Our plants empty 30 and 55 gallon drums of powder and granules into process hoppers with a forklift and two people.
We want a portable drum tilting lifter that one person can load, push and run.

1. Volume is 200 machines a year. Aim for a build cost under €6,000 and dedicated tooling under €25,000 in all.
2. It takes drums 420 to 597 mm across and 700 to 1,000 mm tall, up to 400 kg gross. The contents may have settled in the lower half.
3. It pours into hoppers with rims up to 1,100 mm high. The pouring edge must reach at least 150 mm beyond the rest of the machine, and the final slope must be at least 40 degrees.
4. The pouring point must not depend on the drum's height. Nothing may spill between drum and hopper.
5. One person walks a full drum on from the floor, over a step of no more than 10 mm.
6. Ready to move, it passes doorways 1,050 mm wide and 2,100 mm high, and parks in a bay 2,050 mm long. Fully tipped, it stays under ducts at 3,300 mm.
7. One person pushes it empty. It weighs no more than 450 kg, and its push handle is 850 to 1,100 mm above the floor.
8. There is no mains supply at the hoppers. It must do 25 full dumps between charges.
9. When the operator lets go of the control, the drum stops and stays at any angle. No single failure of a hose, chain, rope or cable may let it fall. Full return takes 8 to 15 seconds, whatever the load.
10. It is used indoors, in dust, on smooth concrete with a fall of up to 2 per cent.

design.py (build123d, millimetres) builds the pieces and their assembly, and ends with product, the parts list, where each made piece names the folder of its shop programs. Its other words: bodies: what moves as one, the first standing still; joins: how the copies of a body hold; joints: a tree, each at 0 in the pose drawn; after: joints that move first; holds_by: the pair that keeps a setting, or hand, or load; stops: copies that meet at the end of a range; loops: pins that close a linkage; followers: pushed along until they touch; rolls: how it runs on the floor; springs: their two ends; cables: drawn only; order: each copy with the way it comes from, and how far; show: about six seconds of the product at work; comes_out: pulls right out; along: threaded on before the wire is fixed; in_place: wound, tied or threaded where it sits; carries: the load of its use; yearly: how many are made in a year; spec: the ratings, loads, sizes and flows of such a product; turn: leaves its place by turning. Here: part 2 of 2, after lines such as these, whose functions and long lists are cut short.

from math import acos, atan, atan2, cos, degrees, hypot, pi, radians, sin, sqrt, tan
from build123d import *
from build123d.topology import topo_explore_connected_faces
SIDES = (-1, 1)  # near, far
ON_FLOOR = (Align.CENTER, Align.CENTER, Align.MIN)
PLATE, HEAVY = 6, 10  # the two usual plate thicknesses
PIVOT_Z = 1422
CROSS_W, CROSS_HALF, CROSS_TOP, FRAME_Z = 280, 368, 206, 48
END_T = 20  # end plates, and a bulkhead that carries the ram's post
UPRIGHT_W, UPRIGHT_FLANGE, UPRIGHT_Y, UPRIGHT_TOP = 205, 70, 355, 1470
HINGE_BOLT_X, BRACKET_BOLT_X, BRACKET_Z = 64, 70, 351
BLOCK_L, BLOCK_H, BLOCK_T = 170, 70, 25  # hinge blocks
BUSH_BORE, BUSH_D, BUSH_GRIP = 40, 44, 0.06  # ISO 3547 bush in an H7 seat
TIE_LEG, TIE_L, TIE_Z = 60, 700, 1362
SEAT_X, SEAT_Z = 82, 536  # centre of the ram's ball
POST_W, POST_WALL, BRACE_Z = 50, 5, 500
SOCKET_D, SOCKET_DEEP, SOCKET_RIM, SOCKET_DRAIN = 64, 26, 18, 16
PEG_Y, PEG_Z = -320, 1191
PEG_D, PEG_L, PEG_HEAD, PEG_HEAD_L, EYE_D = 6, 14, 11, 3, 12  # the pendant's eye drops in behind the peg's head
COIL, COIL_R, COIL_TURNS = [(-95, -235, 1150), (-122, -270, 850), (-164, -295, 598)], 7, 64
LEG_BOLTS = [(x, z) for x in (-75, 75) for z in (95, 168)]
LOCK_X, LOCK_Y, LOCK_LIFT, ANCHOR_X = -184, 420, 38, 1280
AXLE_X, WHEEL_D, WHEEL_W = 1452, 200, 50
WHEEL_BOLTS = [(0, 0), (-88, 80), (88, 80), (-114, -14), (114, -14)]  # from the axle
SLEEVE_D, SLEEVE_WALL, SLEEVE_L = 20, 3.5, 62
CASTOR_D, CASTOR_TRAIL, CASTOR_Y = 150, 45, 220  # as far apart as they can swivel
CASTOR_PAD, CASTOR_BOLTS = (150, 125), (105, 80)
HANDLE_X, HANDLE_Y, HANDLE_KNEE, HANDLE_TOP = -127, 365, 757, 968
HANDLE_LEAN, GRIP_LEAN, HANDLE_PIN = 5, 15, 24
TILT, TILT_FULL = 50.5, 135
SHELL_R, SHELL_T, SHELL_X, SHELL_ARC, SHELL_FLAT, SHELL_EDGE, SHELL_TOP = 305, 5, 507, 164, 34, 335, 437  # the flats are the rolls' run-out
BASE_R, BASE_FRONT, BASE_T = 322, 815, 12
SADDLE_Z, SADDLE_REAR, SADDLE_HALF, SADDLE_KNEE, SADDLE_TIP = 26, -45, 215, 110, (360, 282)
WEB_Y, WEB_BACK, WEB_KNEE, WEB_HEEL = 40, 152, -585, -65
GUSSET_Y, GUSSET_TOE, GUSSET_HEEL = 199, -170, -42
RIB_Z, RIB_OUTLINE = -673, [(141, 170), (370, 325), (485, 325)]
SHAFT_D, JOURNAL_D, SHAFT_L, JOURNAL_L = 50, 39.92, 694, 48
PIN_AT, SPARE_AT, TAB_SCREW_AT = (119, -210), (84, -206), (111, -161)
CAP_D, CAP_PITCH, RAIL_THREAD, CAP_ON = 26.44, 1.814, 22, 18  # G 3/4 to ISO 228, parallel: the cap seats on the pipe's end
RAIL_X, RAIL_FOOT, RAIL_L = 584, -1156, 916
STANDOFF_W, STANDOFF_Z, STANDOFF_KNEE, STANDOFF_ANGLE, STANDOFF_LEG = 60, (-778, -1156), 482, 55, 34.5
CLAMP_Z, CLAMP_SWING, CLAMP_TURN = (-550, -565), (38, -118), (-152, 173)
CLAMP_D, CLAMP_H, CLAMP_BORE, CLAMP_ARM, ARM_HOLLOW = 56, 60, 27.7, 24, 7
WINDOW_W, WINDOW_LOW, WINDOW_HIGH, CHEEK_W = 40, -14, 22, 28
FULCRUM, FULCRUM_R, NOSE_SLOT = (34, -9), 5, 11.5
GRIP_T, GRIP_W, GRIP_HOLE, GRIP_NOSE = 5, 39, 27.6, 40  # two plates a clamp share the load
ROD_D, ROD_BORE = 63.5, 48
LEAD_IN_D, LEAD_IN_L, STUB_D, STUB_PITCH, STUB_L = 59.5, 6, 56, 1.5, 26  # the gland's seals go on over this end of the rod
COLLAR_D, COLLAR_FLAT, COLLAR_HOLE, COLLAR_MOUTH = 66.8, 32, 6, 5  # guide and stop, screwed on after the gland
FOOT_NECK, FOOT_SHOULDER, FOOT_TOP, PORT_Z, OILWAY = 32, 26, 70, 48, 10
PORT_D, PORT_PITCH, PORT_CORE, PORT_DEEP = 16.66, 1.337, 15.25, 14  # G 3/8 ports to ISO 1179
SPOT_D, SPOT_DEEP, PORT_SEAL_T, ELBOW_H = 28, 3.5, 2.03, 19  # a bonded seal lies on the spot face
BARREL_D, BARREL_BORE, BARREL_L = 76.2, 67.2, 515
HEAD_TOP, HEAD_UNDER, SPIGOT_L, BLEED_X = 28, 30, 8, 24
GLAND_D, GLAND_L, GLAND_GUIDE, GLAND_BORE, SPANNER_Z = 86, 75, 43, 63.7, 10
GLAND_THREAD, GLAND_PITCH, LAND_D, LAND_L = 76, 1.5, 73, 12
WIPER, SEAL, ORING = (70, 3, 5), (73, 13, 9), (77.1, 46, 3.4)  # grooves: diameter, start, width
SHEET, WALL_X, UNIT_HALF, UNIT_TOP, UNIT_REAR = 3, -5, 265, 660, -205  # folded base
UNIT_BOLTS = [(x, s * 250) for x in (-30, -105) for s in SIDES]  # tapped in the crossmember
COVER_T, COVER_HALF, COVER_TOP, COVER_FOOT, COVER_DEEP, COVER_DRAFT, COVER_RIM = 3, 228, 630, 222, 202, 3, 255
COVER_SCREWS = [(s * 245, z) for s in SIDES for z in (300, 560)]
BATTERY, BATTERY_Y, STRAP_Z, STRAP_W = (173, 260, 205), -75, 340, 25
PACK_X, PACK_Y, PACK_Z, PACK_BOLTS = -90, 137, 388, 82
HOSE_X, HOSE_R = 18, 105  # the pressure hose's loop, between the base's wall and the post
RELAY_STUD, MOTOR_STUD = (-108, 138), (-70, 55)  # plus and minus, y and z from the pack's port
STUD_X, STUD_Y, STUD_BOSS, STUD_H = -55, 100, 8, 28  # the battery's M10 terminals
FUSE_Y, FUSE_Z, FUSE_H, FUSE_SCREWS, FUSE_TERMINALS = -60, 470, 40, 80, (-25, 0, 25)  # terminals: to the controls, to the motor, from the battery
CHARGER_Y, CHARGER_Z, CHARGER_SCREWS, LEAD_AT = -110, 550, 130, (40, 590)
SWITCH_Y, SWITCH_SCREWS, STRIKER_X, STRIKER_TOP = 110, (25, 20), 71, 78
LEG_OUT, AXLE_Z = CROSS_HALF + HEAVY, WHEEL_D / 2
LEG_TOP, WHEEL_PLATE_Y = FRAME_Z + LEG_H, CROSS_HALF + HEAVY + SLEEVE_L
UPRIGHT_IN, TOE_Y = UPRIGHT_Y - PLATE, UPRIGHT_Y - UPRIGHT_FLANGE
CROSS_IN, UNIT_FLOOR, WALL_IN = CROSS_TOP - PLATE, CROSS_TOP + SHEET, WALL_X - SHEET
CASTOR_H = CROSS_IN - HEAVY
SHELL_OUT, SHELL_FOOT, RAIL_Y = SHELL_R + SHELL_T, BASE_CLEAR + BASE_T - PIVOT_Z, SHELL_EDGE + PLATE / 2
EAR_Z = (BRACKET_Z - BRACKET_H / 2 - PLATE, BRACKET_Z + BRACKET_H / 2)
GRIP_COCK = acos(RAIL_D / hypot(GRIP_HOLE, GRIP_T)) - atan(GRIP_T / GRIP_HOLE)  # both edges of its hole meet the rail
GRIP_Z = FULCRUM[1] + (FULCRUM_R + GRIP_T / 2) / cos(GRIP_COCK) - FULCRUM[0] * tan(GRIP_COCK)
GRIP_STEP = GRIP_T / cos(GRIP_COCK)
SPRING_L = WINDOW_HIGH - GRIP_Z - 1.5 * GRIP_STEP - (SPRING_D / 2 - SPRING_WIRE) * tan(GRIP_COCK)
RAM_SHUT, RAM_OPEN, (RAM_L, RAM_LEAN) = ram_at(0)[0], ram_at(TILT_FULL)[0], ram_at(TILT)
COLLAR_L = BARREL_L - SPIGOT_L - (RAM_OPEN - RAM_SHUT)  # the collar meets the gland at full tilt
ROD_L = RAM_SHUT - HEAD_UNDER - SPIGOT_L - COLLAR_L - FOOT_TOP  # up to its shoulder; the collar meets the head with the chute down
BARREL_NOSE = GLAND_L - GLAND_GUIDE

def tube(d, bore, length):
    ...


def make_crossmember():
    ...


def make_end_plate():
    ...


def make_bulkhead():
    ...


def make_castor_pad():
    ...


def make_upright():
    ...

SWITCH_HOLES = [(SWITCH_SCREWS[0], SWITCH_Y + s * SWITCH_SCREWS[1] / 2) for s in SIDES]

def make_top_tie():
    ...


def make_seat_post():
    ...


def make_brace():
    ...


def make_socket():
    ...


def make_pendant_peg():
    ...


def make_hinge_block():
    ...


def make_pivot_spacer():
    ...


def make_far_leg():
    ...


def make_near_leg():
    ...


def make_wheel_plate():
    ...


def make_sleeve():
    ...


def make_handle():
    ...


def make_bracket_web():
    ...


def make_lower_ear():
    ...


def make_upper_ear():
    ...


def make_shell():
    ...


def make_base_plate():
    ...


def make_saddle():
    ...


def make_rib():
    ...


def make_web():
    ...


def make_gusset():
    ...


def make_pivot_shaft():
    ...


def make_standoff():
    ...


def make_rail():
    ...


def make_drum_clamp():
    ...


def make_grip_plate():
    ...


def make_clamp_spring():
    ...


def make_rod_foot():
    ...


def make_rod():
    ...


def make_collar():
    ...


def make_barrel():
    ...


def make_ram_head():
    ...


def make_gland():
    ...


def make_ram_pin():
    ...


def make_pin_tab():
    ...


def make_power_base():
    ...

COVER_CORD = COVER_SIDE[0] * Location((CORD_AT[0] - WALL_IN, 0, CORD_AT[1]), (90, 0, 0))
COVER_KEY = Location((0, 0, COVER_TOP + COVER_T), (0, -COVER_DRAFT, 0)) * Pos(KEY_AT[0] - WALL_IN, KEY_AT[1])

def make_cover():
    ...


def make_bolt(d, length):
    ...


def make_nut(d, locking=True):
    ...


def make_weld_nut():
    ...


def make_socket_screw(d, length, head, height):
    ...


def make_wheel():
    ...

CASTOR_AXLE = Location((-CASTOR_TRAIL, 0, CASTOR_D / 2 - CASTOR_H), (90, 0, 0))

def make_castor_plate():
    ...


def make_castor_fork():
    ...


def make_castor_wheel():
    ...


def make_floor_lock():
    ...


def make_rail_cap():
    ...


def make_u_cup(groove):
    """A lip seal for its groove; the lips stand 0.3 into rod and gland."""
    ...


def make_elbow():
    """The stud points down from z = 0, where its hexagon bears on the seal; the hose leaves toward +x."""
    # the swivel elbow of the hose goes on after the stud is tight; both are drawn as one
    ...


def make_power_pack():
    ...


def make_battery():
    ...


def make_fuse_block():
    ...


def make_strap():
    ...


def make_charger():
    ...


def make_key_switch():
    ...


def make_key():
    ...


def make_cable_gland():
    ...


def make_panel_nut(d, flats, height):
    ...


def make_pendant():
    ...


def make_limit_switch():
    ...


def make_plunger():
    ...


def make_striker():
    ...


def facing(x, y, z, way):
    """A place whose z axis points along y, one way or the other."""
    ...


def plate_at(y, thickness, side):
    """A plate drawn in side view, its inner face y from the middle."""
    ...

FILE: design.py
def flipped(x, y, z, side, thickness=0):
    """The far copy lies as drawn, the near one is turned over."""
    return Location((x, side * y, z + (thickness if side < 0 else 0)), (90 - 90 * side, 0, 0))


CHUTE = Location((0, 0, PIVOT_Z), (0, -TILT, 0))
ROD = Location((SEAT_X, 0, SEAT_Z), (0, RAM_LEAN, 0))
HEAD = ROD * Pos(Z=RAM_L)
BARREL = HEAD * Pos(Z=-HEAD_UNDER - BARREL_L)
GLAND = BARREL * Pos(Z=-GLAND_GUIDE)

TIE = Plane((-UPRIGHT_W / 2 - (TIE_LEG + PLATE) / sqrt(2), 0, TIE_Z), (1, 0, 1), (0, 1, 0)).location
CLAMPS = [CHUTE * Location((RAIL_X, s * RAIL_Y, z), (0, 0, swing)) for s, z, swing in zip(SIDES, CLAMP_Z, CLAMP_SWING)]
GRIPS = [p * Location((0, 0, z), (0, -degrees(GRIP_COCK), 0)) * Pos(Z=-GRIP_T / 2) for z in (GRIP_Z, GRIP_Z + GRIP_STEP) for p in CLAMPS]
CASTORS = [Pos(0, s * CASTOR_Y, CASTOR_H) for s in SIDES]
CASTOR_FIX = [c * Rot(180, 0, 0) * g * Pos(Z=5) for c in CASTORS for g in GridLocations(*CASTOR_BOLTS, 2, 2)]
HANDLE = Location((HANDLE_X, 0, CROSS_TOP), (0, -HANDLE_LEAN, 0))
PEG = Location((-UPRIGHT_W / 2, PEG_Y, PEG_Z), (0, -90, 0))
PENDANT = Pos(-UPRIGHT_W / 2, PEG_Y, PEG_Z - (EYE_D - PEG_D) / 2)
COVER = Pos(X=WALL_IN)
PORTS = [ROD * Location((SPOT_DEEP - ROD_D / 2, 0, PORT_Z), (0, -90, 0)) * Rot(0, 0, 180), Location((WALL_IN, PACK_Y, PACK_Z), (0, 90, 0))]
RAM_ELBOW, PUMP_ELBOW = [p * Pos(Z=PORT_SEAL_T) for p in PORTS]
MOTOR = Pos(PACK_X, PACK_Y, PACK_Z + 28)
BATTERY_AT = Pos(WALL_IN - BATTERY[0] / 2, BATTERY_Y, UNIT_FLOOR)
TERMINALS = [BATTERY_AT * Pos(STUD_X, s * STUD_Y, BATTERY[2] + STUD_BOSS) for s in SIDES]
FUSE = Pos(WALL_IN, FUSE_Y, FUSE_Z)
LEAD_HOLE = Location((WALL_X, *LEAD_AT), (0, 90, 0))
LEG_FIX = [facing(x, s * LEG_OUT, z, s) for s in SIDES for x, z in LEG_BOLTS]
HINGE_FIX = [facing(x * HINGE_BOLT_X, s * UPRIGHT_Y, PIVOT_Z, s) for s in SIDES for x in SIDES]
WHEEL_FIX = [facing(AXLE_X + x, s * (WHEEL_PLATE_Y + PLATE), AXLE_Z + z, s) for s in SIDES for x, z in WHEEL_BOLTS]
BRACKET_FIX = [facing(-BRACKET_BOLT_X, s * (UPRIGHT_Y + PLATE), BRACKET_Z, s) for s in SIDES]
UNIT_FIX = [Pos(x, y, UNIT_FLOOR) for x, y in UNIT_BOLTS]
TAB_FIX = CHUTE * facing(TAB_SCREW_AT[0], -WEB_Y - HEAVY - PLATE, TAB_SCREW_AT[1], -1)
PACK_FIX = [Location((WALL_X, PACK_Y + s * PACK_BOLTS / 2, PACK_Z), (0, 90, 0)) for s in SIDES]
CHARGER_FIX = [Location((WALL_X, CHARGER_Y + s * CHARGER_SCREWS / 2, CHARGER_Z), (0, 90, 0)) for s in SIDES]
FUSE_FIX = [Location((WALL_X, FUSE_Y + s * FUSE_SCREWS / 2, FUSE_Z), (0, 90, 0)) for s in SIDES]
SWITCH_FIX = [TIE * facing(x, -16, z, -1) for x, z in SWITCH_HOLES]
COVER_FIX = [Location((WALL_IN - COVER_T, y, z), (0, -90, 0)) for y, z in COVER_SCREWS]


def behind(place, grip):
    """The nut's side of a bolted joint."""
    return place * Location((0, 0, -grip), (180, 0, 0))


if __name__ == "__main__":
    upright, end_plate, block, spacer, wheel_plate, sleeve = make_upright(), make_end_plate(), make_hinge_block(), make_pivot_spacer(), make_wheel_plate(), make_sleeve()
    web, gusset, standoff, rail, clamp, grip, spring = make_web(), make_gusset(), make_standoff(), make_rail(), make_drum_clamp(), make_grip_plate(), make_clamp_spring()
    bracket_web, lower_ear, upper_ear = make_bracket_web(), make_lower_ear(), make_upper_ear()
    wheel, castor_plate, castor_fork, castor_wheel, lock, cap = make_wheel(), make_castor_plate(), make_castor_fork(), make_castor_wheel(), make_floor_lock(), make_rail_cap()
    leg_bolt, hinge_bolt, wheel_bolt, small_bolt, pack_bolt = make_bolt(20, 35), make_bolt(20, 65), make_bolt(12, 100), make_bolt(8, 25), make_bolt(10, 20)
    hinge_nut, wheel_nut, nut_m10, small_nut, weld_nut = make_nut(20), make_nut(12), make_nut(10), make_nut(8), make_weld_nut()
    big_washer, wheel_washer, small_washer, cover_washer = tube(50, 21, 4), tube(24, 13, 2.5), tube(16, 8.4, 1.6), tube(18, 6.4, 1.6)
    cover_screw, switch_screw, unit_screw = make_socket_screw(6, 16, 10.5, 3.3), make_socket_screw(5, 25, 8.5, 5), make_socket_screw(5, 12, 8.5, 5)
    bush, handle_pin, button = tube(BUSH_D + BUSH_GRIP, BUSH_BORE, BLOCK_T), tube(6, 3.6, 40), Cylinder(10, 5, align=ON_FLOOR)
    cable_gland, gland_nut, cover_nut = make_cable_gland(), make_panel_nut(16, 22, 3), make_nut(6)
    washer_m10, washer_m8, lock_washer, port_seal = tube(18.1, 10.2, 2.2), tube(14.8, 8.1, 2), tube(9.2, 5.1, 1.2), tube(23.8, 17.28, PORT_SEAL_T)
    castor_pad, castor_bolt, short_bolt = make_castor_pad(), make_bolt(10, 16), make_bolt(8, 16)
    assembly = Compound(children=[
        Pos(Z=CROSS_TOP) * make_crossmember(),  # Crossmember-1
        *[plate_at(CROSS_HALF - END_T, END_T, s) * end_plate for s in SIDES],  # End plate
        plate_at(-HEAVY / 2, HEAVY, 1) * make_bulkhead(),  # Bulkhead-1
        *[Location((0, s * UPRIGHT_Y, CROSS_TOP), (0, 0, 90 + 90 * s)) * upright for s in SIDES],  # Upright
        TIE * make_top_tie(),  # Top tie-1
        Pos(SEAT_X, 0, CROSS_TOP) * make_seat_post(),  # Seat post-1
        Pos(Z=BRACE_Z) * make_brace(),  # Brace-1
        Pos(SEAT_X, 0, SEAT_Z) * make_socket(),  # Socket-1
        PEG * make_pendant_peg(),  # Pendant peg-1
        *[p * castor_pad for p in CASTORS],  # Castor pad
        *[p * castor_plate for p in CASTORS],  # Castor plate
        *[p * castor_fork for p in CASTORS],  # Castor fork
        *[p * castor_wheel for p in CASTORS],  # Castor wheel
        *[p * washer_m10 for p in CASTOR_FIX],  # Castor washer
        *[p * Pos(Z=2.2) * castor_bolt for p in CASTOR_FIX],  # Castor bolt
        Pos(Y=-CROSS_HALF) * make_near_leg(),  # Near leg-1
        Pos(Y=CROSS_HALF) * make_far_leg(),  # Far leg-1
        *[p * big_washer for p in LEG_FIX + HINGE_FIX],  # Large washer
        *[p * Pos(Z=4) * leg_bolt for p in LEG_FIX],  # Leg bolt
        *[Pos(LOCK_X, s * LOCK_Y, FRAME_Z + HEAVY) * weld_nut for s in SIDES],  # Weld nut
        *[Pos(LOCK_X, s * LOCK_Y, LOCK_LIFT) * lock for s in SIDES],  # Floor lock
        *[behind(p, PLATE) * sleeve for p in WHEEL_FIX],  # Sleeve
        *[facing(AXLE_X, s * (LEG_OUT + SLEEVE_L / 2), AXLE_Z, s) * wheel for s in SIDES],  # Wheel
        *[Pos(X=AXLE_X) * plate_at(WHEEL_PLATE_Y, PLATE, s) * wheel_plate for s in SIDES],  # Wheel plate
        *[p * wheel_washer for p in WHEEL_FIX + [behind(p, PLATE + SLEEVE_L + HEAVY) for p in WHEEL_FIX]],  # Wheel washer
        *[p * Pos(Z=2.5) * wheel_bolt for p in WHEEL_FIX],  # Wheel bolt
        *[behind(p, PLATE + SLEEVE_L + HEAVY + 2.5) * wheel_nut for p in WHEEL_FIX],  # Wheel nut
        *[facing(0, s * UPRIGHT_IN, PIVOT_Z, -s) * block for s in SIDES],  # Hinge block
        *[facing(0, s * UPRIGHT_IN, PIVOT_Z, -s) * bush for s in SIDES],  # Bush
        *[p * Pos(Z=4) * hinge_bolt for p in HINGE_FIX],  # Hinge bolt
        *[behind(p, PLATE + BLOCK_T) * hinge_nut for p in HINGE_FIX],  # Hinge nut
        *[facing(-BRACKET_BOLT_X, s * UPRIGHT_Y, BRACKET_Z, s) * bracket_web for s in SIDES],  # Bracket web
        *[flipped(0, UPRIGHT_Y, EAR_Z[0], s, PLATE) * lower_ear for s in SIDES],  # Lower ear
        *[flipped(0, UPRIGHT_Y, EAR_Z[1], s, PLATE) * upper_ear for s in SIDES],  # Upper ear
        *[p * small_washer for p in BRACKET_FIX],  # Small washer
        *[p * Pos(Z=1.6) * small_bolt for p in BRACKET_FIX],  # Small bolt
        *[behind(p, 2 * PLATE) * small_nut for p in BRACKET_FIX],  # Small nut
        Pos() * make_handle(),  # Handle-1
        *[HANDLE * facing(0, s * (HANDLE_Y - 20), HANDLE_PIN, s) * handle_pin for s in SIDES],  # Handle pin
        CHUTE * make_shell(),  # Shell-1
        CHUTE * Pos(Z=SHELL_FOOT - BASE_T) * make_base_plate(),  # Base plate-1
        CHUTE * Pos(Z=SADDLE_Z) * make_saddle(),  # Saddle-1
        CHUTE * Pos(Z=RIB_Z) * make_rib(),  # Rib-1
        *[CHUTE * plate_at(WEB_Y, HEAVY, s) * web for s in SIDES],  # Web
        *[CHUTE * plate_at(GUSSET_Y, PLATE, s) * gusset for s in SIDES],  # Gusset
        CHUTE * Rot(90, 0, 0) * make_pivot_shaft(),  # Pivot shaft-1
        *[CHUTE * facing(0, s * (SHAFT_L / 2 - JOURNAL_L + 0.5), 0, s) * spacer for s in SIDES],  # Pivot spacer

        *[CHUTE * flipped(0, SHELL_EDGE, z + STANDOFF_W / 2, s) * standoff for s in SIDES for z in STANDOFF_Z],  # Standoff
        *[CHUTE * Pos(RAIL_X, s * RAIL_Y, RAIL_FOOT) * rail for s in SIDES],  # Rail
        *[CHUTE * Pos(RAIL_X, s * RAIL_Y, RAIL_FOOT + RAIL_L) * cap for s in SIDES],  # Rail cap
        *[p * clamp for p in CLAMPS],  # Drum clamp
        *[p * grip for p in GRIPS],  # Grip plate
        *[p * Pos(Z=WINDOW_HIGH - SPRING_L) * spring for p in CLAMPS],  # Clamp spring

        CHUTE * Pos(STRIKER_X, SWITCH_Y, STRIKER_TOP) * make_striker(),  # Striker-1
        CHUTE * Pos(STRIKER_X, SWITCH_Y, SADDLE_Z + HEAVY) * make_nut(8, False),  # Striker nut-1
        CHUTE * facing(PIN_AT[0], -WEB_Y - HEAVY, PIN_AT[1], -1) * make_ram_pin(),  # Ram pin-1
        CHUTE * facing(PIN_AT[0], -WEB_Y - HEAVY, PIN_AT[1], -1) * make_pin_tab(),  # Pin tab-1
        TAB_FIX * washer_m8,  # Tab washer-1
        TAB_FIX * Pos(Z=2) * short_bolt,  # Tab screw-1
        ROD * make_rod_foot(),  # Rod foot-1
        ROD * Pos(Z=FOOT_TOP) * make_rod(),  # Rod-1
        ROD * Pos(Z=FOOT_TOP + ROD_L) * make_collar(),  # Collar-1
        facing(SEAT_X, -SOCKET_D / 2, SEAT_Z, -1) * make_bolt(10, 80),  # Retainer bolt-1
        facing(SEAT_X, SOCKET_D / 2, SEAT_Z, 1) * make_nut(10),  # Retainer nut-1
        BARREL * make_barrel(),  # Barrel-1
        HEAD * make_ram_head(),  # Ram head-1
        GLAND * make_gland(),  # Gland-1
        GLAND * Pos(Z=WIPER[1] + WIPER[2]) * Rot(180, 0, 0) * make_u_cup(WIPER),  # Wiper-1
        GLAND * Pos(Z=SEAL[1]) * make_u_cup(SEAL),  # Rod seal-1
        GLAND * Pos(Z=ORING[1] + ORING[2] / 2) * Torus(LAND_D / 2 + 1.25, 1.25),  # O-ring-1
        HEAD * Pos(-BLEED_X, 0, HEAD_TOP) * tube(14, 8.7, 1),  # Bleed seal-1
        HEAD * Pos(-BLEED_X, 0, HEAD_TOP + 1) * make_bolt(8, 12),  # Bleed screw-1
        *[p * port_seal for p in PORTS],  # Port seal
        RAM_ELBOW * make_elbow(),  # Velocity fuse-1
        Pos() * make_power_base(),  # Power base-1
        *[p * washer_m8 for p in UNIT_FIX],  # Base washer
        *[p * Pos(Z=2) * short_bolt for p in UNIT_FIX],  # Base bolt
        PUMP_ELBOW * make_elbow(),  # Pump elbow-1
        Pos(WALL_IN, PACK_Y, PACK_Z) * make_power_pack(),  # Power pack-1
        *[p * washer_m10 for p in PACK_FIX],  # Pack washer
        *[p * Pos(Z=2.2) * pack_bolt for p in PACK_FIX],  # Pack bolt
        BATTERY_AT * make_battery(),  # Battery-1
        FUSE * make_fuse_block(),  # Fuse block-1
        *[p * Pos(Z=1.2) * unit_screw for p in FUSE_FIX],  # Fuse screw
        *[p * nut_m10 for p in TERMINALS],  # Terminal nut
        BATTERY_AT * Pos(Z=STRAP_Z - UNIT_FLOOR) * make_strap(),  # Battery strap-1
        Pos(WALL_IN, CHARGER_Y, CHARGER_Z) * make_charger(),  # Charger-1
        *[p * lock_washer for p in CHARGER_FIX + SWITCH_FIX + FUSE_FIX],  # Lock washer
        *[p * Pos(Z=1.2) * unit_screw for p in CHARGER_FIX],  # Charger screw
        COVER * make_cover(),  # Cover-1
        *[p * cover_washer for p in COVER_FIX],  # Cover washer
        *[p * Pos(Z=1.6) * cover_screw for p in COVER_FIX],  # Cover screw
        *[behind(p, COVER_T + SHEET) * cover_nut for p in COVER_FIX],  # Cover nut
        *[p * cable_gland for p in (LEAD_HOLE, COVER * COVER_CORD)],  # Cable gland
        *[behind(p, SHEET) * gland_nut for p in (LEAD_HOLE, COVER * COVER_CORD)],  # Cable gland nut
        COVER * COVER_KEY * make_key_switch(),  # Key switch-1
        COVER * COVER_KEY * make_key(),  # Key-1
        behind(COVER * COVER_KEY, COVER_T) * make_panel_nut(20, 24, 3),  # Key switch nut-1
        PENDANT * make_pendant(),  # Pendant-1
        PENDANT * facing(-23, 28, -62, 1) * button,  # Raise button-1
        PENDANT * facing(-23, 28, -94, 1) * button,  # Lower button-1
        TIE * make_limit_switch(),  # Limit switch-1
        TIE * Location((47, -8, SWITCH_Y), (0, 90, 0)) * make_plunger(),  # Switch plunger-1
        *[p * Pos(Z=1.2) * switch_screw for p in SWITCH_FIX],  # Switch screw
    ])


# ---------------------------------------------------------------- product

def at(place, *point):
    return list((place * Pos(*point)).position)


def way(place, *direction):
    return list((place * Pos(*direction)).position - place.position)


def copies(name, count, first=1):
    return [f"{name}-{i}" for i in range(first, first + count)]


def made(name, finish, material="mild steel S235", **more):
    return {name: {"folder": name.lower().replace(" ", "_"), "material": material, "finish": finish, **more}}


def bought(name, material, finish, grams, *threads, **more):
    return {"bought": name, "material": material, "finish": finish, "grams": grams, **({"threads": list(threads)} if threads else {}), **more}


def thread(male, d, pitch, start, end):
    return {"male": male, "d": d, "pitch": pitch, "from": list(start), "to": list(end)}


def put(names, direction=None, travel=0):
    return {"put": [names] if isinstance(names, str) else names, **({"from": direction, "travel": travel} if direction else {})}


def group(name, direction, travel, *steps):
    return [{"group": name, "steps": list(steps)}, put("@" + name, direction, travel)]


def cable(d, finish, *points, body="frame"):
    return {"d": d, "finish": finish, "through": [[body, list(p), list(t)] for p, t in points]}


def coil(*points):
    """Places and headings of a cord that is wound round a line through the points, three a turn."""
    line, steps = Spline(*points), 3 * COIL_TURNS
    for k in range(steps + 1):
        along = line % (k / steps)
        out = along.cross(Vector(0, 1, 0)).normalized().rotate(Axis((0, 0, 0), along), 120 * k)
        yield line @ (k / steps) + out * COIL_R, (along.cross(out) + along * 0.2).normalized()


BLUE, YELLOW, S355 = "#3f66b8 paint", "#ffd230 paint", "structural steel S355"
# The relief valve is set to tip the rated load in a small or bottom-heavy drum too; the flow control lets the ram's 1.4 l down in 11 s at any load
RATED_BAR, RELIEF_BAR = 207, 140
PACK = (f"hydraulic power pack 12 V 2 kW, rated {RATED_BAR} bar, 1.2 cm3 gear pump, relief valve set and sealed at {RELIEF_BAR} bar, check valve, "
        "solenoid lowering valve with pressure-compensated flow control 7.6 l/min, G 3/8 port, start relay, 2.5 l tank")
CASTOR = "swivel castor, top plate 135 x 110, 150 x 50 glass-filled nylon, 500 kg"
PENDANT_UNIT = "pendant station, two hold-to-run buttons, 12 V 5 A"
LIMIT = "plunger limit switch, normally closed, opens after 2.5 of its 6 mm, 12 V 5 A"
KEY_SWITCH = "key switch 12 V 10 A, M20 bush"
LOCK_WASHER_M8 = bought("spring lock washer M8, DIN 127 B, 8.1 x 14.8 x 2", "spring steel", "zinc steel", 2)
LOCK_WASHER_M10 = bought("spring lock washer M10, DIN 127 B, 10.2 x 18.1 x 2.2", "spring steel", "zinc steel", 3)
UP, DOWN, FRONT, REAR, NEAR, FAR = [0, 0, 1], [0, 0, -1], [1, 0, 0], [-1, 0, 0], [0, -1, 0], [0, 1, 0]
OPEN, BACK, MOUTH, FOOT = way(CHUTE, 1, 0, 0), way(CHUTE, -1, 0, 0), way(CHUTE, 0, 0, 1), way(CHUTE, 0, 0, -1)
RAM_UP, RAM_DOWN = way(ROD, 0, 0, 1), way(ROD, 0, 0, -1)
PORT_THREAD = thread(True, PORT_D, PORT_PITCH, (0, 0, 0), (0, 0, -12))
CLAMP_LOW, CLAMP_HIGH = STANDOFF_Z[0] + STANDOFF_W + CLAMP_H / 2, RAIL_FOOT + RAIL_L - CAP_ON - 0.2 - CLAMP_H / 2
GRIP_SQUARE = degrees(GRIP_COCK)
HANDLE_LIFT = (EAR_Z[0] - CROSS_TOP - 3) / cos(radians(HANDLE_LEAN)) - HANDLE_PIN
MINUS, PLUS = [at(p, 0, 0, STUD_H - STUD_BOSS) for p in TERMINALS]
TO_CONTROLS, TO_MOTOR, FROM_BATTERY = [at(FUSE, -FUSE_H, y, 0) for y in FUSE_TERMINALS]
CORD = list(coil(*COIL))
HOSE = Vector(at(PUMP_ELBOW, 55, 0, ELBOW_H))
ENDS = list(zip((1, 2), ("near", "far"), SIDES))


def running_gear(i, end, s):
    out, inward, five = [0, s, 0], [0, -s, 0], 5 * i - 4
    return [*group(f"{end} castor", DOWN, 220, put([f"Castor plate-{i}", f"Castor fork-{i}", f"Castor wheel-{i}"])),
            *[{"put": [f"{name}-{4 * i - k}", f"{name}-{4 * i - k - 2}"], "path": [[0, 0, -16], [0, y, 0], [0, 0, -180]]}
              for name in ("Castor washer", "Castor bolt") for k, y in ((0, -30), (1, 30))],
            *group(f"{end} leg", out, 30, put(f"{end.title()} leg-1"), put(f"Weld nut-{i}", UP, 20)),
            put(copies("Large washer", 4, 4 * i - 3), out, 20), put(copies("Leg bolt", 4, 4 * i - 3), out, 50),
            put(f"Floor lock-{i}", UP, 50), put(f"Wheel-{i}", UP, 170),
            put(copies("Sleeve", 5, five), out, 80), put(f"Wheel plate-{i}", out, 20),
            put(copies("Wheel washer", 5, five), out, 20), put(copies("Wheel bolt", 5, five), out, 110),
            put(copies("Wheel washer", 5, 10 + five), inward, 30), put(copies("Wheel nut", 5, five), inward, 30)]


def clamp_steps(i, end, s):
    back = way(CLAMPS[i - 1], -cos(GRIP_COCK), 0, -sin(GRIP_COCK))
    return [*group(f"{end} clamp", MOUTH, 380, put(f"Drum clamp-{i}"), put(f"Grip plate-{i}", back, 90), put(f"Grip plate-{i + 2}", back, 90),
                   put(f"Clamp spring-{i}", way(CLAMPS[i - 1], -1, 0, 0), 70)),
            put(f"Rail cap-{i}", MOUTH, 30)]


def bracket_steps(i, end, s):
    return [*group(f"{end} bracket", [0, s, 0], 60, put(f"Bracket web-{i}"), put(f"Lower ear-{i}", DOWN, 20), put(f"Upper ear-{i}", UP, 20)),
            put(f"Small washer-{i}", [0, s, 0], 20), put(f"Small bolt-{i}", [0, s, 0], 40), put(f"Small nut-{i}", [0, -s, 0], 20)]


product = {
    "name": "Portable hydraulic drum dumper",
    "yearly": 200,
    "pieces": {
        **{k: v for name in ("Crossmember", "End plate", "Bulkhead", "Castor pad", "Upright", "Top tie", "Seat post", "Brace", "Socket", "Pendant peg", "Near leg", "Far leg",
                             "Wheel plate", "Hinge block", "Power base") for k, v in made(name, BLUE).items()},
        **{k: v for name in ("Shell", "Rib", "Web", "Gusset", "Pivot spacer", "Pin tab",
                             "Bracket web", "Lower ear", "Upper ear") for k, v in made(name, YELLOW).items()},
        **made("Saddle", YELLOW, threads=[thread(False, 8, 1.25, (STRIKER_X, SWITCH_Y, HEAVY), (STRIKER_X, SWITCH_Y, 0))]),
        **made("Sleeve", "zinc steel"),
        **made("Handle", "chrome"),
        **{k: v for name in ("Base plate", "Standoff", "Pivot shaft", "Ram pin", "Rail") for k, v in made(name, YELLOW, S355).items()},
        **made("Drum clamp", YELLOW, "quenched and tempered cast steel G42CrMo4"),
        **made("Grip plate", "zinc steel", "steel C45"),
        **made("Clamp spring", "stainless steel", "stainless steel 304"),
        **made("Rod foot", "black paint", S355),
        **made("Rod", "chrome", S355, threads=[thread(True, STUB_D, STUB_PITCH, (0, 0, ROD_L + STUB_L), (0, 0, ROD_L + COLLAR_MOUTH - 2))]),
        **made("Collar", "cast iron", "ductile iron", threads=[thread(False, STUB_D, STUB_PITCH, (0, 0, COLLAR_MOUTH), (0, 0, COLLAR_L))]),
        **made("Barrel", "black paint", S355, threads=[thread(True, GLAND_THREAD, GLAND_PITCH, (0, 0, LAND_L + 4), (0, 0, BARREL_NOSE + 2))]),
        **made("Ram head", "black paint", S355),
        **made("Gland", "black paint", "ductile iron", threads=[thread(False, GLAND_THREAD, GLAND_PITCH, (0, 0, GLAND_L), (0, 0, GLAND_GUIDE + LAND_L + 4))]),
        **made("Cover", "#3f66b8 plastic", "ABS"),
        "Castor plate": bought(CASTOR, "zinc steel", "zinc steel", 900),
        "Castor fork": bought(CASTOR, "zinc steel", "zinc steel", 1000),
        "Castor wheel": bought(CASTOR, "PA6-GF30", "black plastic", 700),
        "Castor washer": LOCK_WASHER_M10,
        "Castor bolt": {"bought": "ISO4017 M10x16"},
        "Large washer": bought("flat washer 21 x 50 x 4", "zinc steel", "zinc steel", 50),
        "Leg bolt": {"bought": "ISO4017 M20x35"},  # these, the rail caps, the collar and the gland go on with thread locker, which is left out
        "Weld nut": bought("hexagon weld nut M16, DIN 929", "steel", BLUE, 28, thread(False, 16, 2, (0, 0, 0), (0, 0, 13))),
        "Floor lock": bought("four-lobe hand knob 63 with M16 x 110 screw, DIN 6335", "zinc steel", "zinc steel", 400, thread(True, 16, 2, (0, 0, 0), (0, 0, 110))),
        "Wheel": bought("wheel 200 x 50, bore 20, glass-filled nylon, 600 kg", "PA6-GF30", "#38342f plastic", 1100),
        "Wheel washer": {"bought": "ISO7089 M12"},
        "Wheel bolt": {"bought": "ISO4017 M12x100"},
        "Wheel nut": {"bought": "ISO7040 M12"},
        "Bush": bought("wrapped composite bush 40 x 44 x 25", "bronze", "bronze", 50),
        "Hinge bolt": {"bought": "ISO4017 M20x65"},
        "Hinge nut": {"bought": "ISO7040 M20"},
        "Small washer": {"bought": "ISO7089 M8"},
        "Small bolt": {"bought": "ISO4017 M8x25"},
        "Small nut": {"bought": "ISO7040 M8"},
        "Handle pin": bought("roll pin 6 x 40", "spring steel", "blackened steel", 5),  # 6.5 across when free; drawn as fitted
        "Rail cap": bought("blanking cap G 3/4, ISO 228 parallel thread", "steel", YELLOW, 80, thread(False, CAP_D, CAP_PITCH, (0, 0, -CAP_ON), (0, 0, 0))),
        "Striker": bought("elevator bolt M8 x 60", "zinc steel", "zinc steel", 32, thread(True, 8, 1.25, (0, 0, -4), (0, 0, -62))),
        "Striker nut": {"bought": "ISO4032 M8"},
        "Tab washer": LOCK_WASHER_M8,
        "Tab screw": {"bought": "ISO4017 M8x16"},
        "Retainer bolt": {"bought": "ISO4017 M10x80"},
        "Retainer nut": {"bought": "ISO7040 M10"},
        "Wiper": bought("rod wiper 63.5 x 70 x 4.5, polyurethane", "TPU", "black rubber", 3),
        "Rod seal": bought("hydraulic rod seal 63.5 x 73 x 8.5, polyurethane u-cup, 400 bar", "TPU", "blue", 8),
        "O-ring": {"bought": "ORING 73x2.5", "material": "rubber NBR"},
        "Bleed seal": bought("bonded seal M8, 8.7 x 14 x 1, nitrile, 400 bar", "zinc steel", "zinc steel", 1),
        "Bleed screw": {"bought": "ISO4017 M8x12"},
        "Port seal": bought("bonded seal G 3/8, 17.28 x 23.8 x 2.03, nitrile, 400 bar", "zinc steel", "zinc steel", 2),
        "Velocity fuse": bought("velocity fuse G 3/8, shuts at 15 l/min, with swivel elbow DN6 hose end, 250 bar", "brass", "brass", 150, PORT_THREAD),
        "Pump elbow": bought("adaptor G 3/8 with swivel elbow DN6 hose end, 350 bar", "zinc steel", "zinc steel", 130, PORT_THREAD),
        "Power pack": bought(PACK, "steel", "zinc steel", 12600, thread(False, PORT_D, PORT_PITCH, (0, 0, 0), (-PORT_DEEP, 0, 0)),
                                *[thread(False, 10, 1.5, (0, s * PACK_BOLTS / 2, 0), (-21, s * PACK_BOLTS / 2, 0)) for s in SIDES]),
        "Base washer": LOCK_WASHER_M8,
        "Base bolt": {"bought": "ISO4017 M8x16"},
        "Pack washer": LOCK_WASHER_M10,
        "Pack bolt": {"bought": "ISO4017 M10x20"},
        "Battery": bought("deep-cycle lead-acid battery 12 V 80 Ah, group 24, stud terminals", "PP", "black plastic", 18600,
                          *[thread(True, 10, 1.5, (STUD_X, s * STUD_Y, BATTERY[2] + STUD_BOSS), (STUD_X, s * STUD_Y, BATTERY[2] + STUD_H)) for s in SIDES]),
        "Terminal nut": {"bought": "ISO7040 M10"},  # the cables' lugs under these are left out
        "Fuse block": bought("twin fuse holder with M5 brass inserts, 200 A and 10 A fuses", "PBT-GF30", "black plastic", 150,
                             *[thread(False, 5, 0.8, (0, s * FUSE_SCREWS / 2, 0), (-12, s * FUSE_SCREWS / 2, 0)) for s in SIDES]),
        "Fuse screw": {"bought": "ISO4762 M5x12"},
        "Battery strap": bought("battery strap 25 mm with buckle", "webbing", "black fabric", 50, flexible=True),
        "Charger": bought("double-insulated on-board battery charger 12 V 6 A, sealed, with fused inlet and fused leads", "aluminium", "black paint", 900,
                          *[thread(False, 5, 0.8, (0, s * CHARGER_SCREWS / 2, 0), (-12, s * CHARGER_SCREWS / 2, 0)) for s in SIDES]),
        "Lock washer": bought("spring lock washer M5, DIN 127 B, 5.1 x 9.2 x 1.2", "spring steel", "zinc steel", 0.4),
        "Charger screw": {"bought": "ISO4762 M5x12"},
        "Cable gland": {"bought": "GLAND M16", "finish": "black plastic"},
        "Cable gland nut": bought("gland nut M16x1.5", "PA6", "black plastic", 1, thread(False, 16, 1.5, (0, 0, 0), (0, 0, 3))),
        "Cover washer": bought("flat washer 6.4 x 18 x 1.6", "zinc steel", "zinc steel", 3),
        "Cover screw": {"bought": "ISO7380 M6x16"},
        "Cover nut": {"bought": "ISO7040 M6"},

        "Key switch": bought(KEY_SWITCH, "PA6", "#f5a623 plastic", 60, thread(True, 20, 1.5, (0, 0, 0), (0, 0, -12))),
        "Key": bought(KEY_SWITCH, "brass", "chrome", 10),
        "Key switch nut": bought("panel nut of the key switch, M20x1.5", "brass", "chrome", 5, thread(False, 20, 1.5, (0, 0, 0), (0, 0, 3))),
        "Pendant": bought(PENDANT_UNIT, "PP", "#f7d560 plastic", 250),
        "Raise button": bought(PENDANT_UNIT, "PP", "white plastic", 3),
        "Lower button": bought(PENDANT_UNIT, "PP", "black plastic", 3),
        "Limit switch": bought(LIMIT, "zinc", "black paint", 120),
        "Switch plunger": bought(LIMIT, "stainless steel", "stainless steel", 10),
        "Switch screw": {"bought": "ISO4762 M5x25"},
    },
    "bodies": {
        "frame": [],
        "chute": ["Shell-1", "Base plate-1", "Saddle-1", "Rib-1", "Pivot shaft-1", "Striker-1", "Striker nut-1", "Ram pin-1", "Pin tab-1", "Tab washer-1", "Tab screw-1", *copies("Standoff", 4),
                  *[c for name in ("Web", "Gusset", "Pivot spacer", "Rail", "Rail cap") for c in copies(name, 2)]],
        "rod": ["Rod-1", "Rod foot-1", "Collar-1", "Port seal-1", "Velocity fuse-1"],
        "barrel": ["Barrel-1", "Ram head-1", "Gland-1", "Wiper-1", "Rod seal-1", "O-ring-1", "Bleed seal-1", "Bleed screw-1"],
        "handle": ["Handle-1", *copies("Handle pin", 2)],
        "plunger": ["Switch plunger-1"],
        **{f"{end} clamp": [f"Drum clamp-{i}", f"Clamp spring-{i}"] for i, end, s in ENDS},
        **{f"{end} grip": [f"Grip plate-{i}"] for i, end, s in ENDS},
        **{f"{end} upper grip": [f"Grip plate-{i + 2}"] for i, end, s in ENDS},
        **{f"{end} {name.lower()}": [f"{name}-{i}"] for i, end, s in ENDS for name in ("Wheel", "Castor fork", "Castor wheel", "Floor lock")},
    },

    "joins": [
        # MIG fillet welds
        *[[c, "Crossmember-1", "weld"] for c in copies("End plate", 2) + copies("Upright", 2) + copies("Castor pad", 2) + ["Bulkhead-1", "Seat post-1"]],
        *[[c, u, "weld"] for c in ("Top tie-1", "Brace-1") for u in copies("Upright", 2)],
        ["Brace-1", "Seat post-1", "weld"], ["Socket-1", "Brace-1", "weld"], ["Pendant peg-1", "Upright-1", "weld"],
        ["Weld nut-1", "Near leg-1", "weld"], ["Weld nut-2", "Far leg-1", "weld"],
        *[[f"{ear} ear-{i}", f"Bracket web-{i}", "weld"] for ear in ("Lower", "Upper") for i in (1, 2)],
        *[[c, "Shell-1", "weld"] for c in ["Base plate-1", "Saddle-1", "Rib-1"] + copies("Web", 2) + copies("Gusset", 2) + copies("Standoff", 4)],
        *[[c, other, "weld"] for c in copies("Web", 2) + copies("Gusset", 2) for other in ("Saddle-1", "Pivot shaft-1")],
        *[[c, other, "weld"] for c in copies("Web", 2) for other in ("Rib-1", "Base plate-1")],
        *[[c, f"Rail-{i}", "weld"] for i in (1, 2) for c in copies("Standoff", 2, 2 * i - 1)],
        ["Pin tab-1", "Ram pin-1", "weld"], ["Rod foot-1", "Rod-1", "weld"], ["Ram head-1", "Barrel-1", "weld"],
        *[[f"Bush-{i}", f"Hinge block-{i}", "press"] for i in (1, 2)],
        *[[f"Handle pin-{i}", "Handle-1", "press"] for i in (1, 2)],
        *[[c, "Gland-1", "snap"] for c in ("Wiper-1", "Rod seal-1", "O-ring-1")],
        ["Battery-1", "Power base-1", "rests"],
        ["Battery strap-1", "Battery-1", "tie"],  # a buckle draws it tight
        ["Pendant-1", "Pendant peg-1", "linked"],  # the peg runs through its eye; it comes off only when lifted over the head
    ],
    "joints": [
        {"name": "tilt", "type": "hinge", "on": "frame", "moves": "chute", "at": [0, 0, PIVOT_Z], "axis": NEAR, "range": [-TILT, TILT_FULL - TILT], "holds_by": ["Rod seal-1", "Rod-1"]},
        # a ball seat, which its cross bolt makes a hinge; the chute swings it through 11 degrees only
        {"name": "rock", "type": "hinge", "on": "frame", "moves": "rod", "at": [SEAT_X, 0, SEAT_Z], "axis": FAR},
        {"name": "ram", "type": "slide", "on": "rod", "moves": "barrel", "at": at(GLAND, 0, 0, 0), "axis": RAM_UP, "range": [RAM_SHUT - RAM_L, RAM_OPEN - RAM_L], "holds_by": "load"},
        # the handle stands loose in its brackets, and lifts until its pins meet them
        {"name": "handle lift", "type": "slide", "on": "frame", "moves": "handle", "at": at(HANDLE, 0, 0, 0), "axis": way(HANDLE, 0, 0, 1), "range": [0, HANDLE_LIFT], "holds_by": "hand"},
        # the striker is set to open the switch 2 degrees, seven turns of the pump, before the ram's stop; the key and the pendant's buttons have no joints
        {"name": "limit", "type": "slide", "on": "frame", "moves": "plunger", "at": at(TIE, 55, -8, SWITCH_Y), "axis": way(TIE, -1, 0, 0), "range": [0, 6]},
        *[joint for i, end, s in ENDS for joint in (
            {"name": f"{end} clamp", "type": "turn-slide", "on": "chute", "moves": f"{end} clamp", "at": at(CLAMPS[i - 1], 0, 0, 0), "axis": MOUTH,
             "range": {"slide": [CLAMP_LOW - CLAMP_Z[i - 1], CLAMP_HIGH - CLAMP_Z[i - 1]], "turn": sorted(s * a - CLAMP_SWING[i - 1] for a in CLAMP_TURN)},
             "after": {f"{end} release": GRIP_SQUARE}, "holds_by": [f"Grip plate-{i}", f"Rail-{i}"]},
            # the plates are free once they are square to the rail; they can be pressed a little further
            {"name": f"{end} release", "type": "hinge", "on": f"{end} clamp", "moves": f"{end} grip", "at": at(CLAMPS[i - 1], FULCRUM[0], 0, FULCRUM[1] + FULCRUM_R),
             "axis": way(CLAMPS[i - 1], 0, 1, 0), "range": [0, GRIP_SQUARE], "holds_by": "hand"},
            {"name": f"{end} upper release", "type": "hinge", "on": f"{end} clamp", "moves": f"{end} upper grip",
             "at": at(GRIPS[i + 1], GRIP_NOSE, 0, 0), "axis": way(CLAMPS[i - 1], 0, 1, 0), "range": [0, GRIP_SQUARE]},
            {"name": f"{end} wheel", "type": "hinge", "on": "frame", "moves": f"{end} wheel", "at": [AXLE_X, s * (LEG_OUT + SLEEVE_L / 2), AXLE_Z], "axis": FAR},
            {"name": f"{end} swivel", "type": "hinge", "on": "frame", "moves": f"{end} castor fork", "at": at(CASTORS[i - 1], 0, 0, 0), "axis": UP},
            {"name": f"{end} castor", "type": "hinge", "on": f"{end} castor fork", "moves": f"{end} castor wheel", "at": at(CASTORS[i - 1] * CASTOR_AXLE, 0, 0, 0), "axis": FAR},
            {"name": f"{end} lock", "type": "screw", "on": "frame", "moves": f"{end} floor lock", "at": [LOCK_X, s * LOCK_Y, LOCK_LIFT], "axis": UP, "pitch": 2,
             "range": [-LOCK_LIFT * 180, (FRAME_Z + HEAVY + 14 - LOCK_LIFT) * 180], "comes_out": True})],
    ],
    "loops": [{"between": ["barrel", "chute"], "at": at(HEAD, 0, 0, 0), "axis": FAR}],
    "stops": [{"joint": "ram", "at": RAM_SHUT - RAM_L, "between": ["Collar-1", "Ram head-1"]}, {"joint": "ram", "at": RAM_OPEN - RAM_L, "between": ["Collar-1", "Gland-1"]},
              *[{"joint": f"{end} release", "at": 0, "between": [f"Grip plate-{i}", f"Rail-{i}"]} for i, end, s in ENDS]],
    "springs": [{"copy": f"Clamp spring-{i}", "from": [f"{end} upper grip", at(CLAMPS[i - 1], 0, 0, WINDOW_HIGH - SPRING_L)], "to": [f"{end} clamp", at(CLAMPS[i - 1], 0, 0, WINDOW_HIGH)]}
                for i, end, s in ENDS],
    "followers": [{"joint": "limit", "between": ["Switch plunger-1", "Striker-1"], "toward": -1},
                  *[{"joint": f"{end} upper release", "between": [f"Grip plate-{i + 2}", f"Grip plate-{i}"], "toward": -1} for i, end, s in ENDS]],
    "rolls": {"along": FRONT, "wheels": [[f"{end} {joint}", f"{name}-{i}"] for i, end, s in ENDS for joint, name in (("wheel", "Wheel"), ("castor", "Castor wheel"))]},
    "cables": [
        # the pressure hose, DN6 to EN 853 1SN (225 bar, least bend radius 100), from the pump to the ram's foot
        {"d": 13, "finish": "black rubber", "through": [["frame", list(HOSE), DOWN], ["frame", [HOSE_X, HOSE.Y - HOSE_R, HOSE.Z - HOSE_R], NEAR],
                                                        ["frame", [HOSE_X, HOSE.Y - 2 * HOSE_R, HOSE.Z], UP], ["rod", at(RAM_ELBOW, 55, 0, ELBOW_H), RAM_UP]]},
        # 25 mm2 from the battery through the 200 A fuse to the start relay, and from the motor back to the battery
        cable(9, "red rubber", (PLUS, UP), (FROM_BATTERY, FRONT)),
        cable(9, "red rubber", (TO_MOTOR, REAR), ((PACK_X, PACK_Y + RELAY_STUD[0], PACK_Z + RELAY_STUD[1]), FAR)),
        cable(9, "black rubber", (MINUS, UP), ((-110, -60, 450), FAR), ((PACK_X, PACK_Y + MOTOR_STUD[0], PACK_Z + MOTOR_STUD[1]), FAR)),
        # charger to both battery terminals
        cable(4, "red rubber", ((WALL_IN - 60, CHARGER_Y + 30, CHARGER_Z), REAR), (PLUS, DOWN)),
        cable(4, "black rubber", ((WALL_IN - 60, CHARGER_Y - 30, CHARGER_Z), REAR), (MINUS, DOWN)),
        # controls: from the 10 A fuse through the key switch to the pack's terminal block, which feeds the pendant
        cable(3, "red rubber", (TO_CONTROLS, REAR), (at(COVER * COVER_KEY, -4, 0, -30), UP)),
        cable(3, "red rubber", (at(COVER * COVER_KEY, 4, 0, -30), DOWN), ((-140, -40, 560), FAR), (at(MOTOR, -30, -80, 115), FRONT)),
        # two-core leads from that block: the lowering coil, and the limit switch, which lies between raise button and relay coil
        cable(5, "black rubber", ((-170, PACK_Y, PACK_Z + 18), UP), (at(MOTOR, -30, -65, 80), FRONT)),
        cable(7, "#f7c83a rubber", (at(MOTOR, 0, -80, 125), UP), (at(LEAD_HOLE, 0, 0, -8), FRONT), (at(LEAD_HOLE, 0, 0, 25), FRONT),
              ((20, 200, 480), DOWN), ((50, 200, 235), FRONT), ((75, 240, 275), [-0.5, 0.7, 0.5]), ((-40, 320, 480), UP), ((-60, 320, 1200), UP), (at(TIE, 5, -8, SWITCH_Y), way(TIE, 1, 0, 0))),
        # the pendant's coiled three-core cord
        cable(13, "black rubber", (at(PENDANT, -33, 0, 7), UP), ((-105, -265, 1250), FAR), (CORD[0][0], DOWN)),
        cable(7, "#f7d84a rubber", *CORD),
        cable(7, "#f7d84a rubber", (CORD[-1][0], DOWN), (at(COVER * COVER_CORD, 0, 0, 25), FAR), ((-135, -60, 520), FAR), (at(MOTOR, -30, -80, 95), FRONT)),
    ],
    "order": [
        put("Crossmember-1"), put(copies("Castor pad", 2), DOWN, 170), put(copies("End plate", 2), DOWN, 170), put("Bulkhead-1", DOWN, 170),
        put("Seat post-1", UP, 20), put(copies("Upright", 2), UP, 20), put("Brace-1", FRONT, 90), put("Socket-1", UP, 20),
        put("Top tie-1", REAR, 20), put("Pendant peg-1", REAR, 20),
        *[step for end in ENDS for step in running_gear(*end)],
        *[step for end in ENDS for step in bracket_steps(*end)],
        put("Handle-1", way(HANDLE, 0, 0, 1), 240), put("Handle pin-1", NEAR, 50), put("Handle pin-2", FAR, 50),
        *group("ram", UP, 60, put("Rod-1"), put("Rod foot-1", RAM_DOWN, 20),
               *group("gland", RAM_UP, 360, put("Gland-1"), put("Wiper-1", RAM_DOWN, 20), put("Rod seal-1", RAM_DOWN, 30), put("O-ring-1", RAM_UP, 40)),
               put("Collar-1", RAM_UP, 40),
               *group("barrel", RAM_UP, 360, put("Barrel-1"), put("Ram head-1", RAM_UP, 20), put("Bleed seal-1", RAM_UP, 20), put("Bleed screw-1", RAM_UP, 20)),
               put("Port seal-1", way(ROD, -1, 0, 0), 10), put("Velocity fuse-1", way(ROD, -1, 0, 0), 20)),
        put("Retainer bolt-1", NEAR, 90), put("Retainer nut-1", FAR, 25),
        *group("chute", UP, 800,
               put("Shell-1"), put("Base plate-1", FOOT, 20), put(copies("Web", 2), BACK, 60), put("Rib-1", BACK, 360), put(copies("Gusset", 2), BACK, 100),
               put("Pivot shaft-1", MOUTH, 60), put("Saddle-1", BACK, 420),
               put(copies("Standoff", 2), NEAR, 50), put(copies("Standoff", 2, 3), FAR, 50), put(copies("Rail", 2), OPEN, 30),
               put("Pivot spacer-1", NEAR, 60), put("Pivot spacer-2", FAR, 60),
               *[step for i, end, s in ENDS for step in group(f"{end} block", [0, s, 0], 40, put(f"Hinge block-{i}"), put(f"Bush-{i}", [0, s, 0], 30))],
               put("Striker nut-1", MOUTH, 20), put("Striker-1", MOUTH, 70)),
        *[step for i, end, s in ENDS for step in (put(copies("Large washer", 2, 7 + 2 * i), [0, s, 0], 20), put(copies("Hinge bolt", 2, 2 * i - 1), [0, s, 0], 80),
                                                  {"put": copies("Hinge nut", 2, 2 * i - 1), "path": [[0, -35 * s, 0], [0, 0, 120]]})],
        *group("pin", NEAR, 115, put("Ram pin-1"), put("Pin tab-1", NEAR, 20)), put("Tab washer-1", NEAR, 10), put("Tab screw-1", NEAR, 25),
        *[step for end in ENDS for step in clamp_steps(*end)],
        *group("power unit", REAR, 250,
               put("Power base-1"), put("Power pack-1", REAR, 220), put(copies("Pack washer", 2), FRONT, 10), put(copies("Pack bolt", 2), FRONT, 30),
               put("Port seal-2", FRONT, 10), put("Pump elbow-1", FRONT, 30),
               put("Charger-1", REAR, 20), put(copies("Lock washer", 2), FRONT, 10), put(copies("Charger screw", 2), FRONT, 20), put("Cable gland-1", FRONT, 20),
               put("Cable gland nut-1", REAR, 20), put("Fuse block-1", REAR, 20), put(copies("Lock washer", 2, 5), FRONT, 10), put(copies("Fuse screw", 2), FRONT, 20)),
        put(copies("Base washer", 4), UP, 20), put(copies("Base bolt", 4), UP, 25),
        put("Battery-1", REAR, 220), {"put": ["Battery strap-1"], "in_place": "threaded"}, put(copies("Terminal nut", 2), UP, 25),
        *group("cover", REAR, 230, put("Cover-1"), put("Cable gland-2", way(COVER_CORD, 0, 0, 1), 20), put("Cable gland nut-2", way(COVER_CORD, 0, 0, -1), 20),
               put(["Key switch-1", "Key-1"], way(COVER_KEY, 0, 0, 1), 40), put("Key switch nut-1", way(COVER_KEY, 0, 0, -1), 35)),
        put(copies("Cover washer", 4), REAR, 20), put(copies("Cover screw", 4), REAR, 20), put(copies("Cover nut", 4), FRONT, 15),
        put(["Limit switch-1", "Switch plunger-1"], way(TIE, 0, -1, 0), 20), put(copies("Lock washer", 2, 3), way(TIE, 0, -1, 0), 10),
        put(copies("Switch screw", 2), way(TIE, 0, -1, 0), 30),
        {"put": ["Pendant-1", "Raise button-1", "Lower button-1"], "path": [[0, 0, (EYE_D - PEG_D) / 2], [-35, 0, 0]]},
    ],
    "show": [{"move": {"tilt": -TILT}, "seconds": 1.2}, {"move": {"near release": GRIP_SQUARE, "far release": GRIP_SQUARE}, "seconds": 0.2},
             {"move": {"near clamp.slide": 120, "far clamp.slide": 120}, "seconds": 0.5},
             {"move": {"near clamp.turn": 70}, "seconds": 0.4}, {"move": {"near clamp.slide": 0, "far clamp.slide": 10}, "seconds": 0.5},
             {"move": {"near release": 0, "far release": 0}, "seconds": 0.2}, {"move": {"tilt": TILT_FULL - TILT}, "seconds": 2.2}, {"move": {"tilt": 0}, "seconds": 1.3}],
    # it is moved with the chute down, and dumps with both floor locks set
    "carries": [{"on": ["Shell-1", "Base plate-1"], "newtons": 4450}],
    "spec": {"volts": 12, "watts": 2000, "grams": 390000,
             "flows": [{"of": "oil", "bar": RATED_BAR, "in": at(RAM_ELBOW, 52, 0, ELBOW_H), "out": at(HEAD, 0, 0, -HEAD_UNDER - SPIGOT_L - 20), "bore": 5}],
             # the moment of chute and full drum runs from 2.7 through 5.8 to 1.8 kN m, and the ram's lever with it; the mean stands here
             "work": [{"drive": "ram", "by": "fluid", "out": "tilt", "travel": TILT_FULL, "newtons": 4600000, "rated": round(RELIEF_BAR / 10 * pi * ROD_D**2 / 4)}],
             "loads": [{"in": "Barrel-1", "bar": RATED_BAR}, {"on": "Drum clamp-2", "newtons": 1575, "way": MOUTH, "at": at(CLAMPS[1], 150, 0, -CLAMP_H / 2)}]},
}
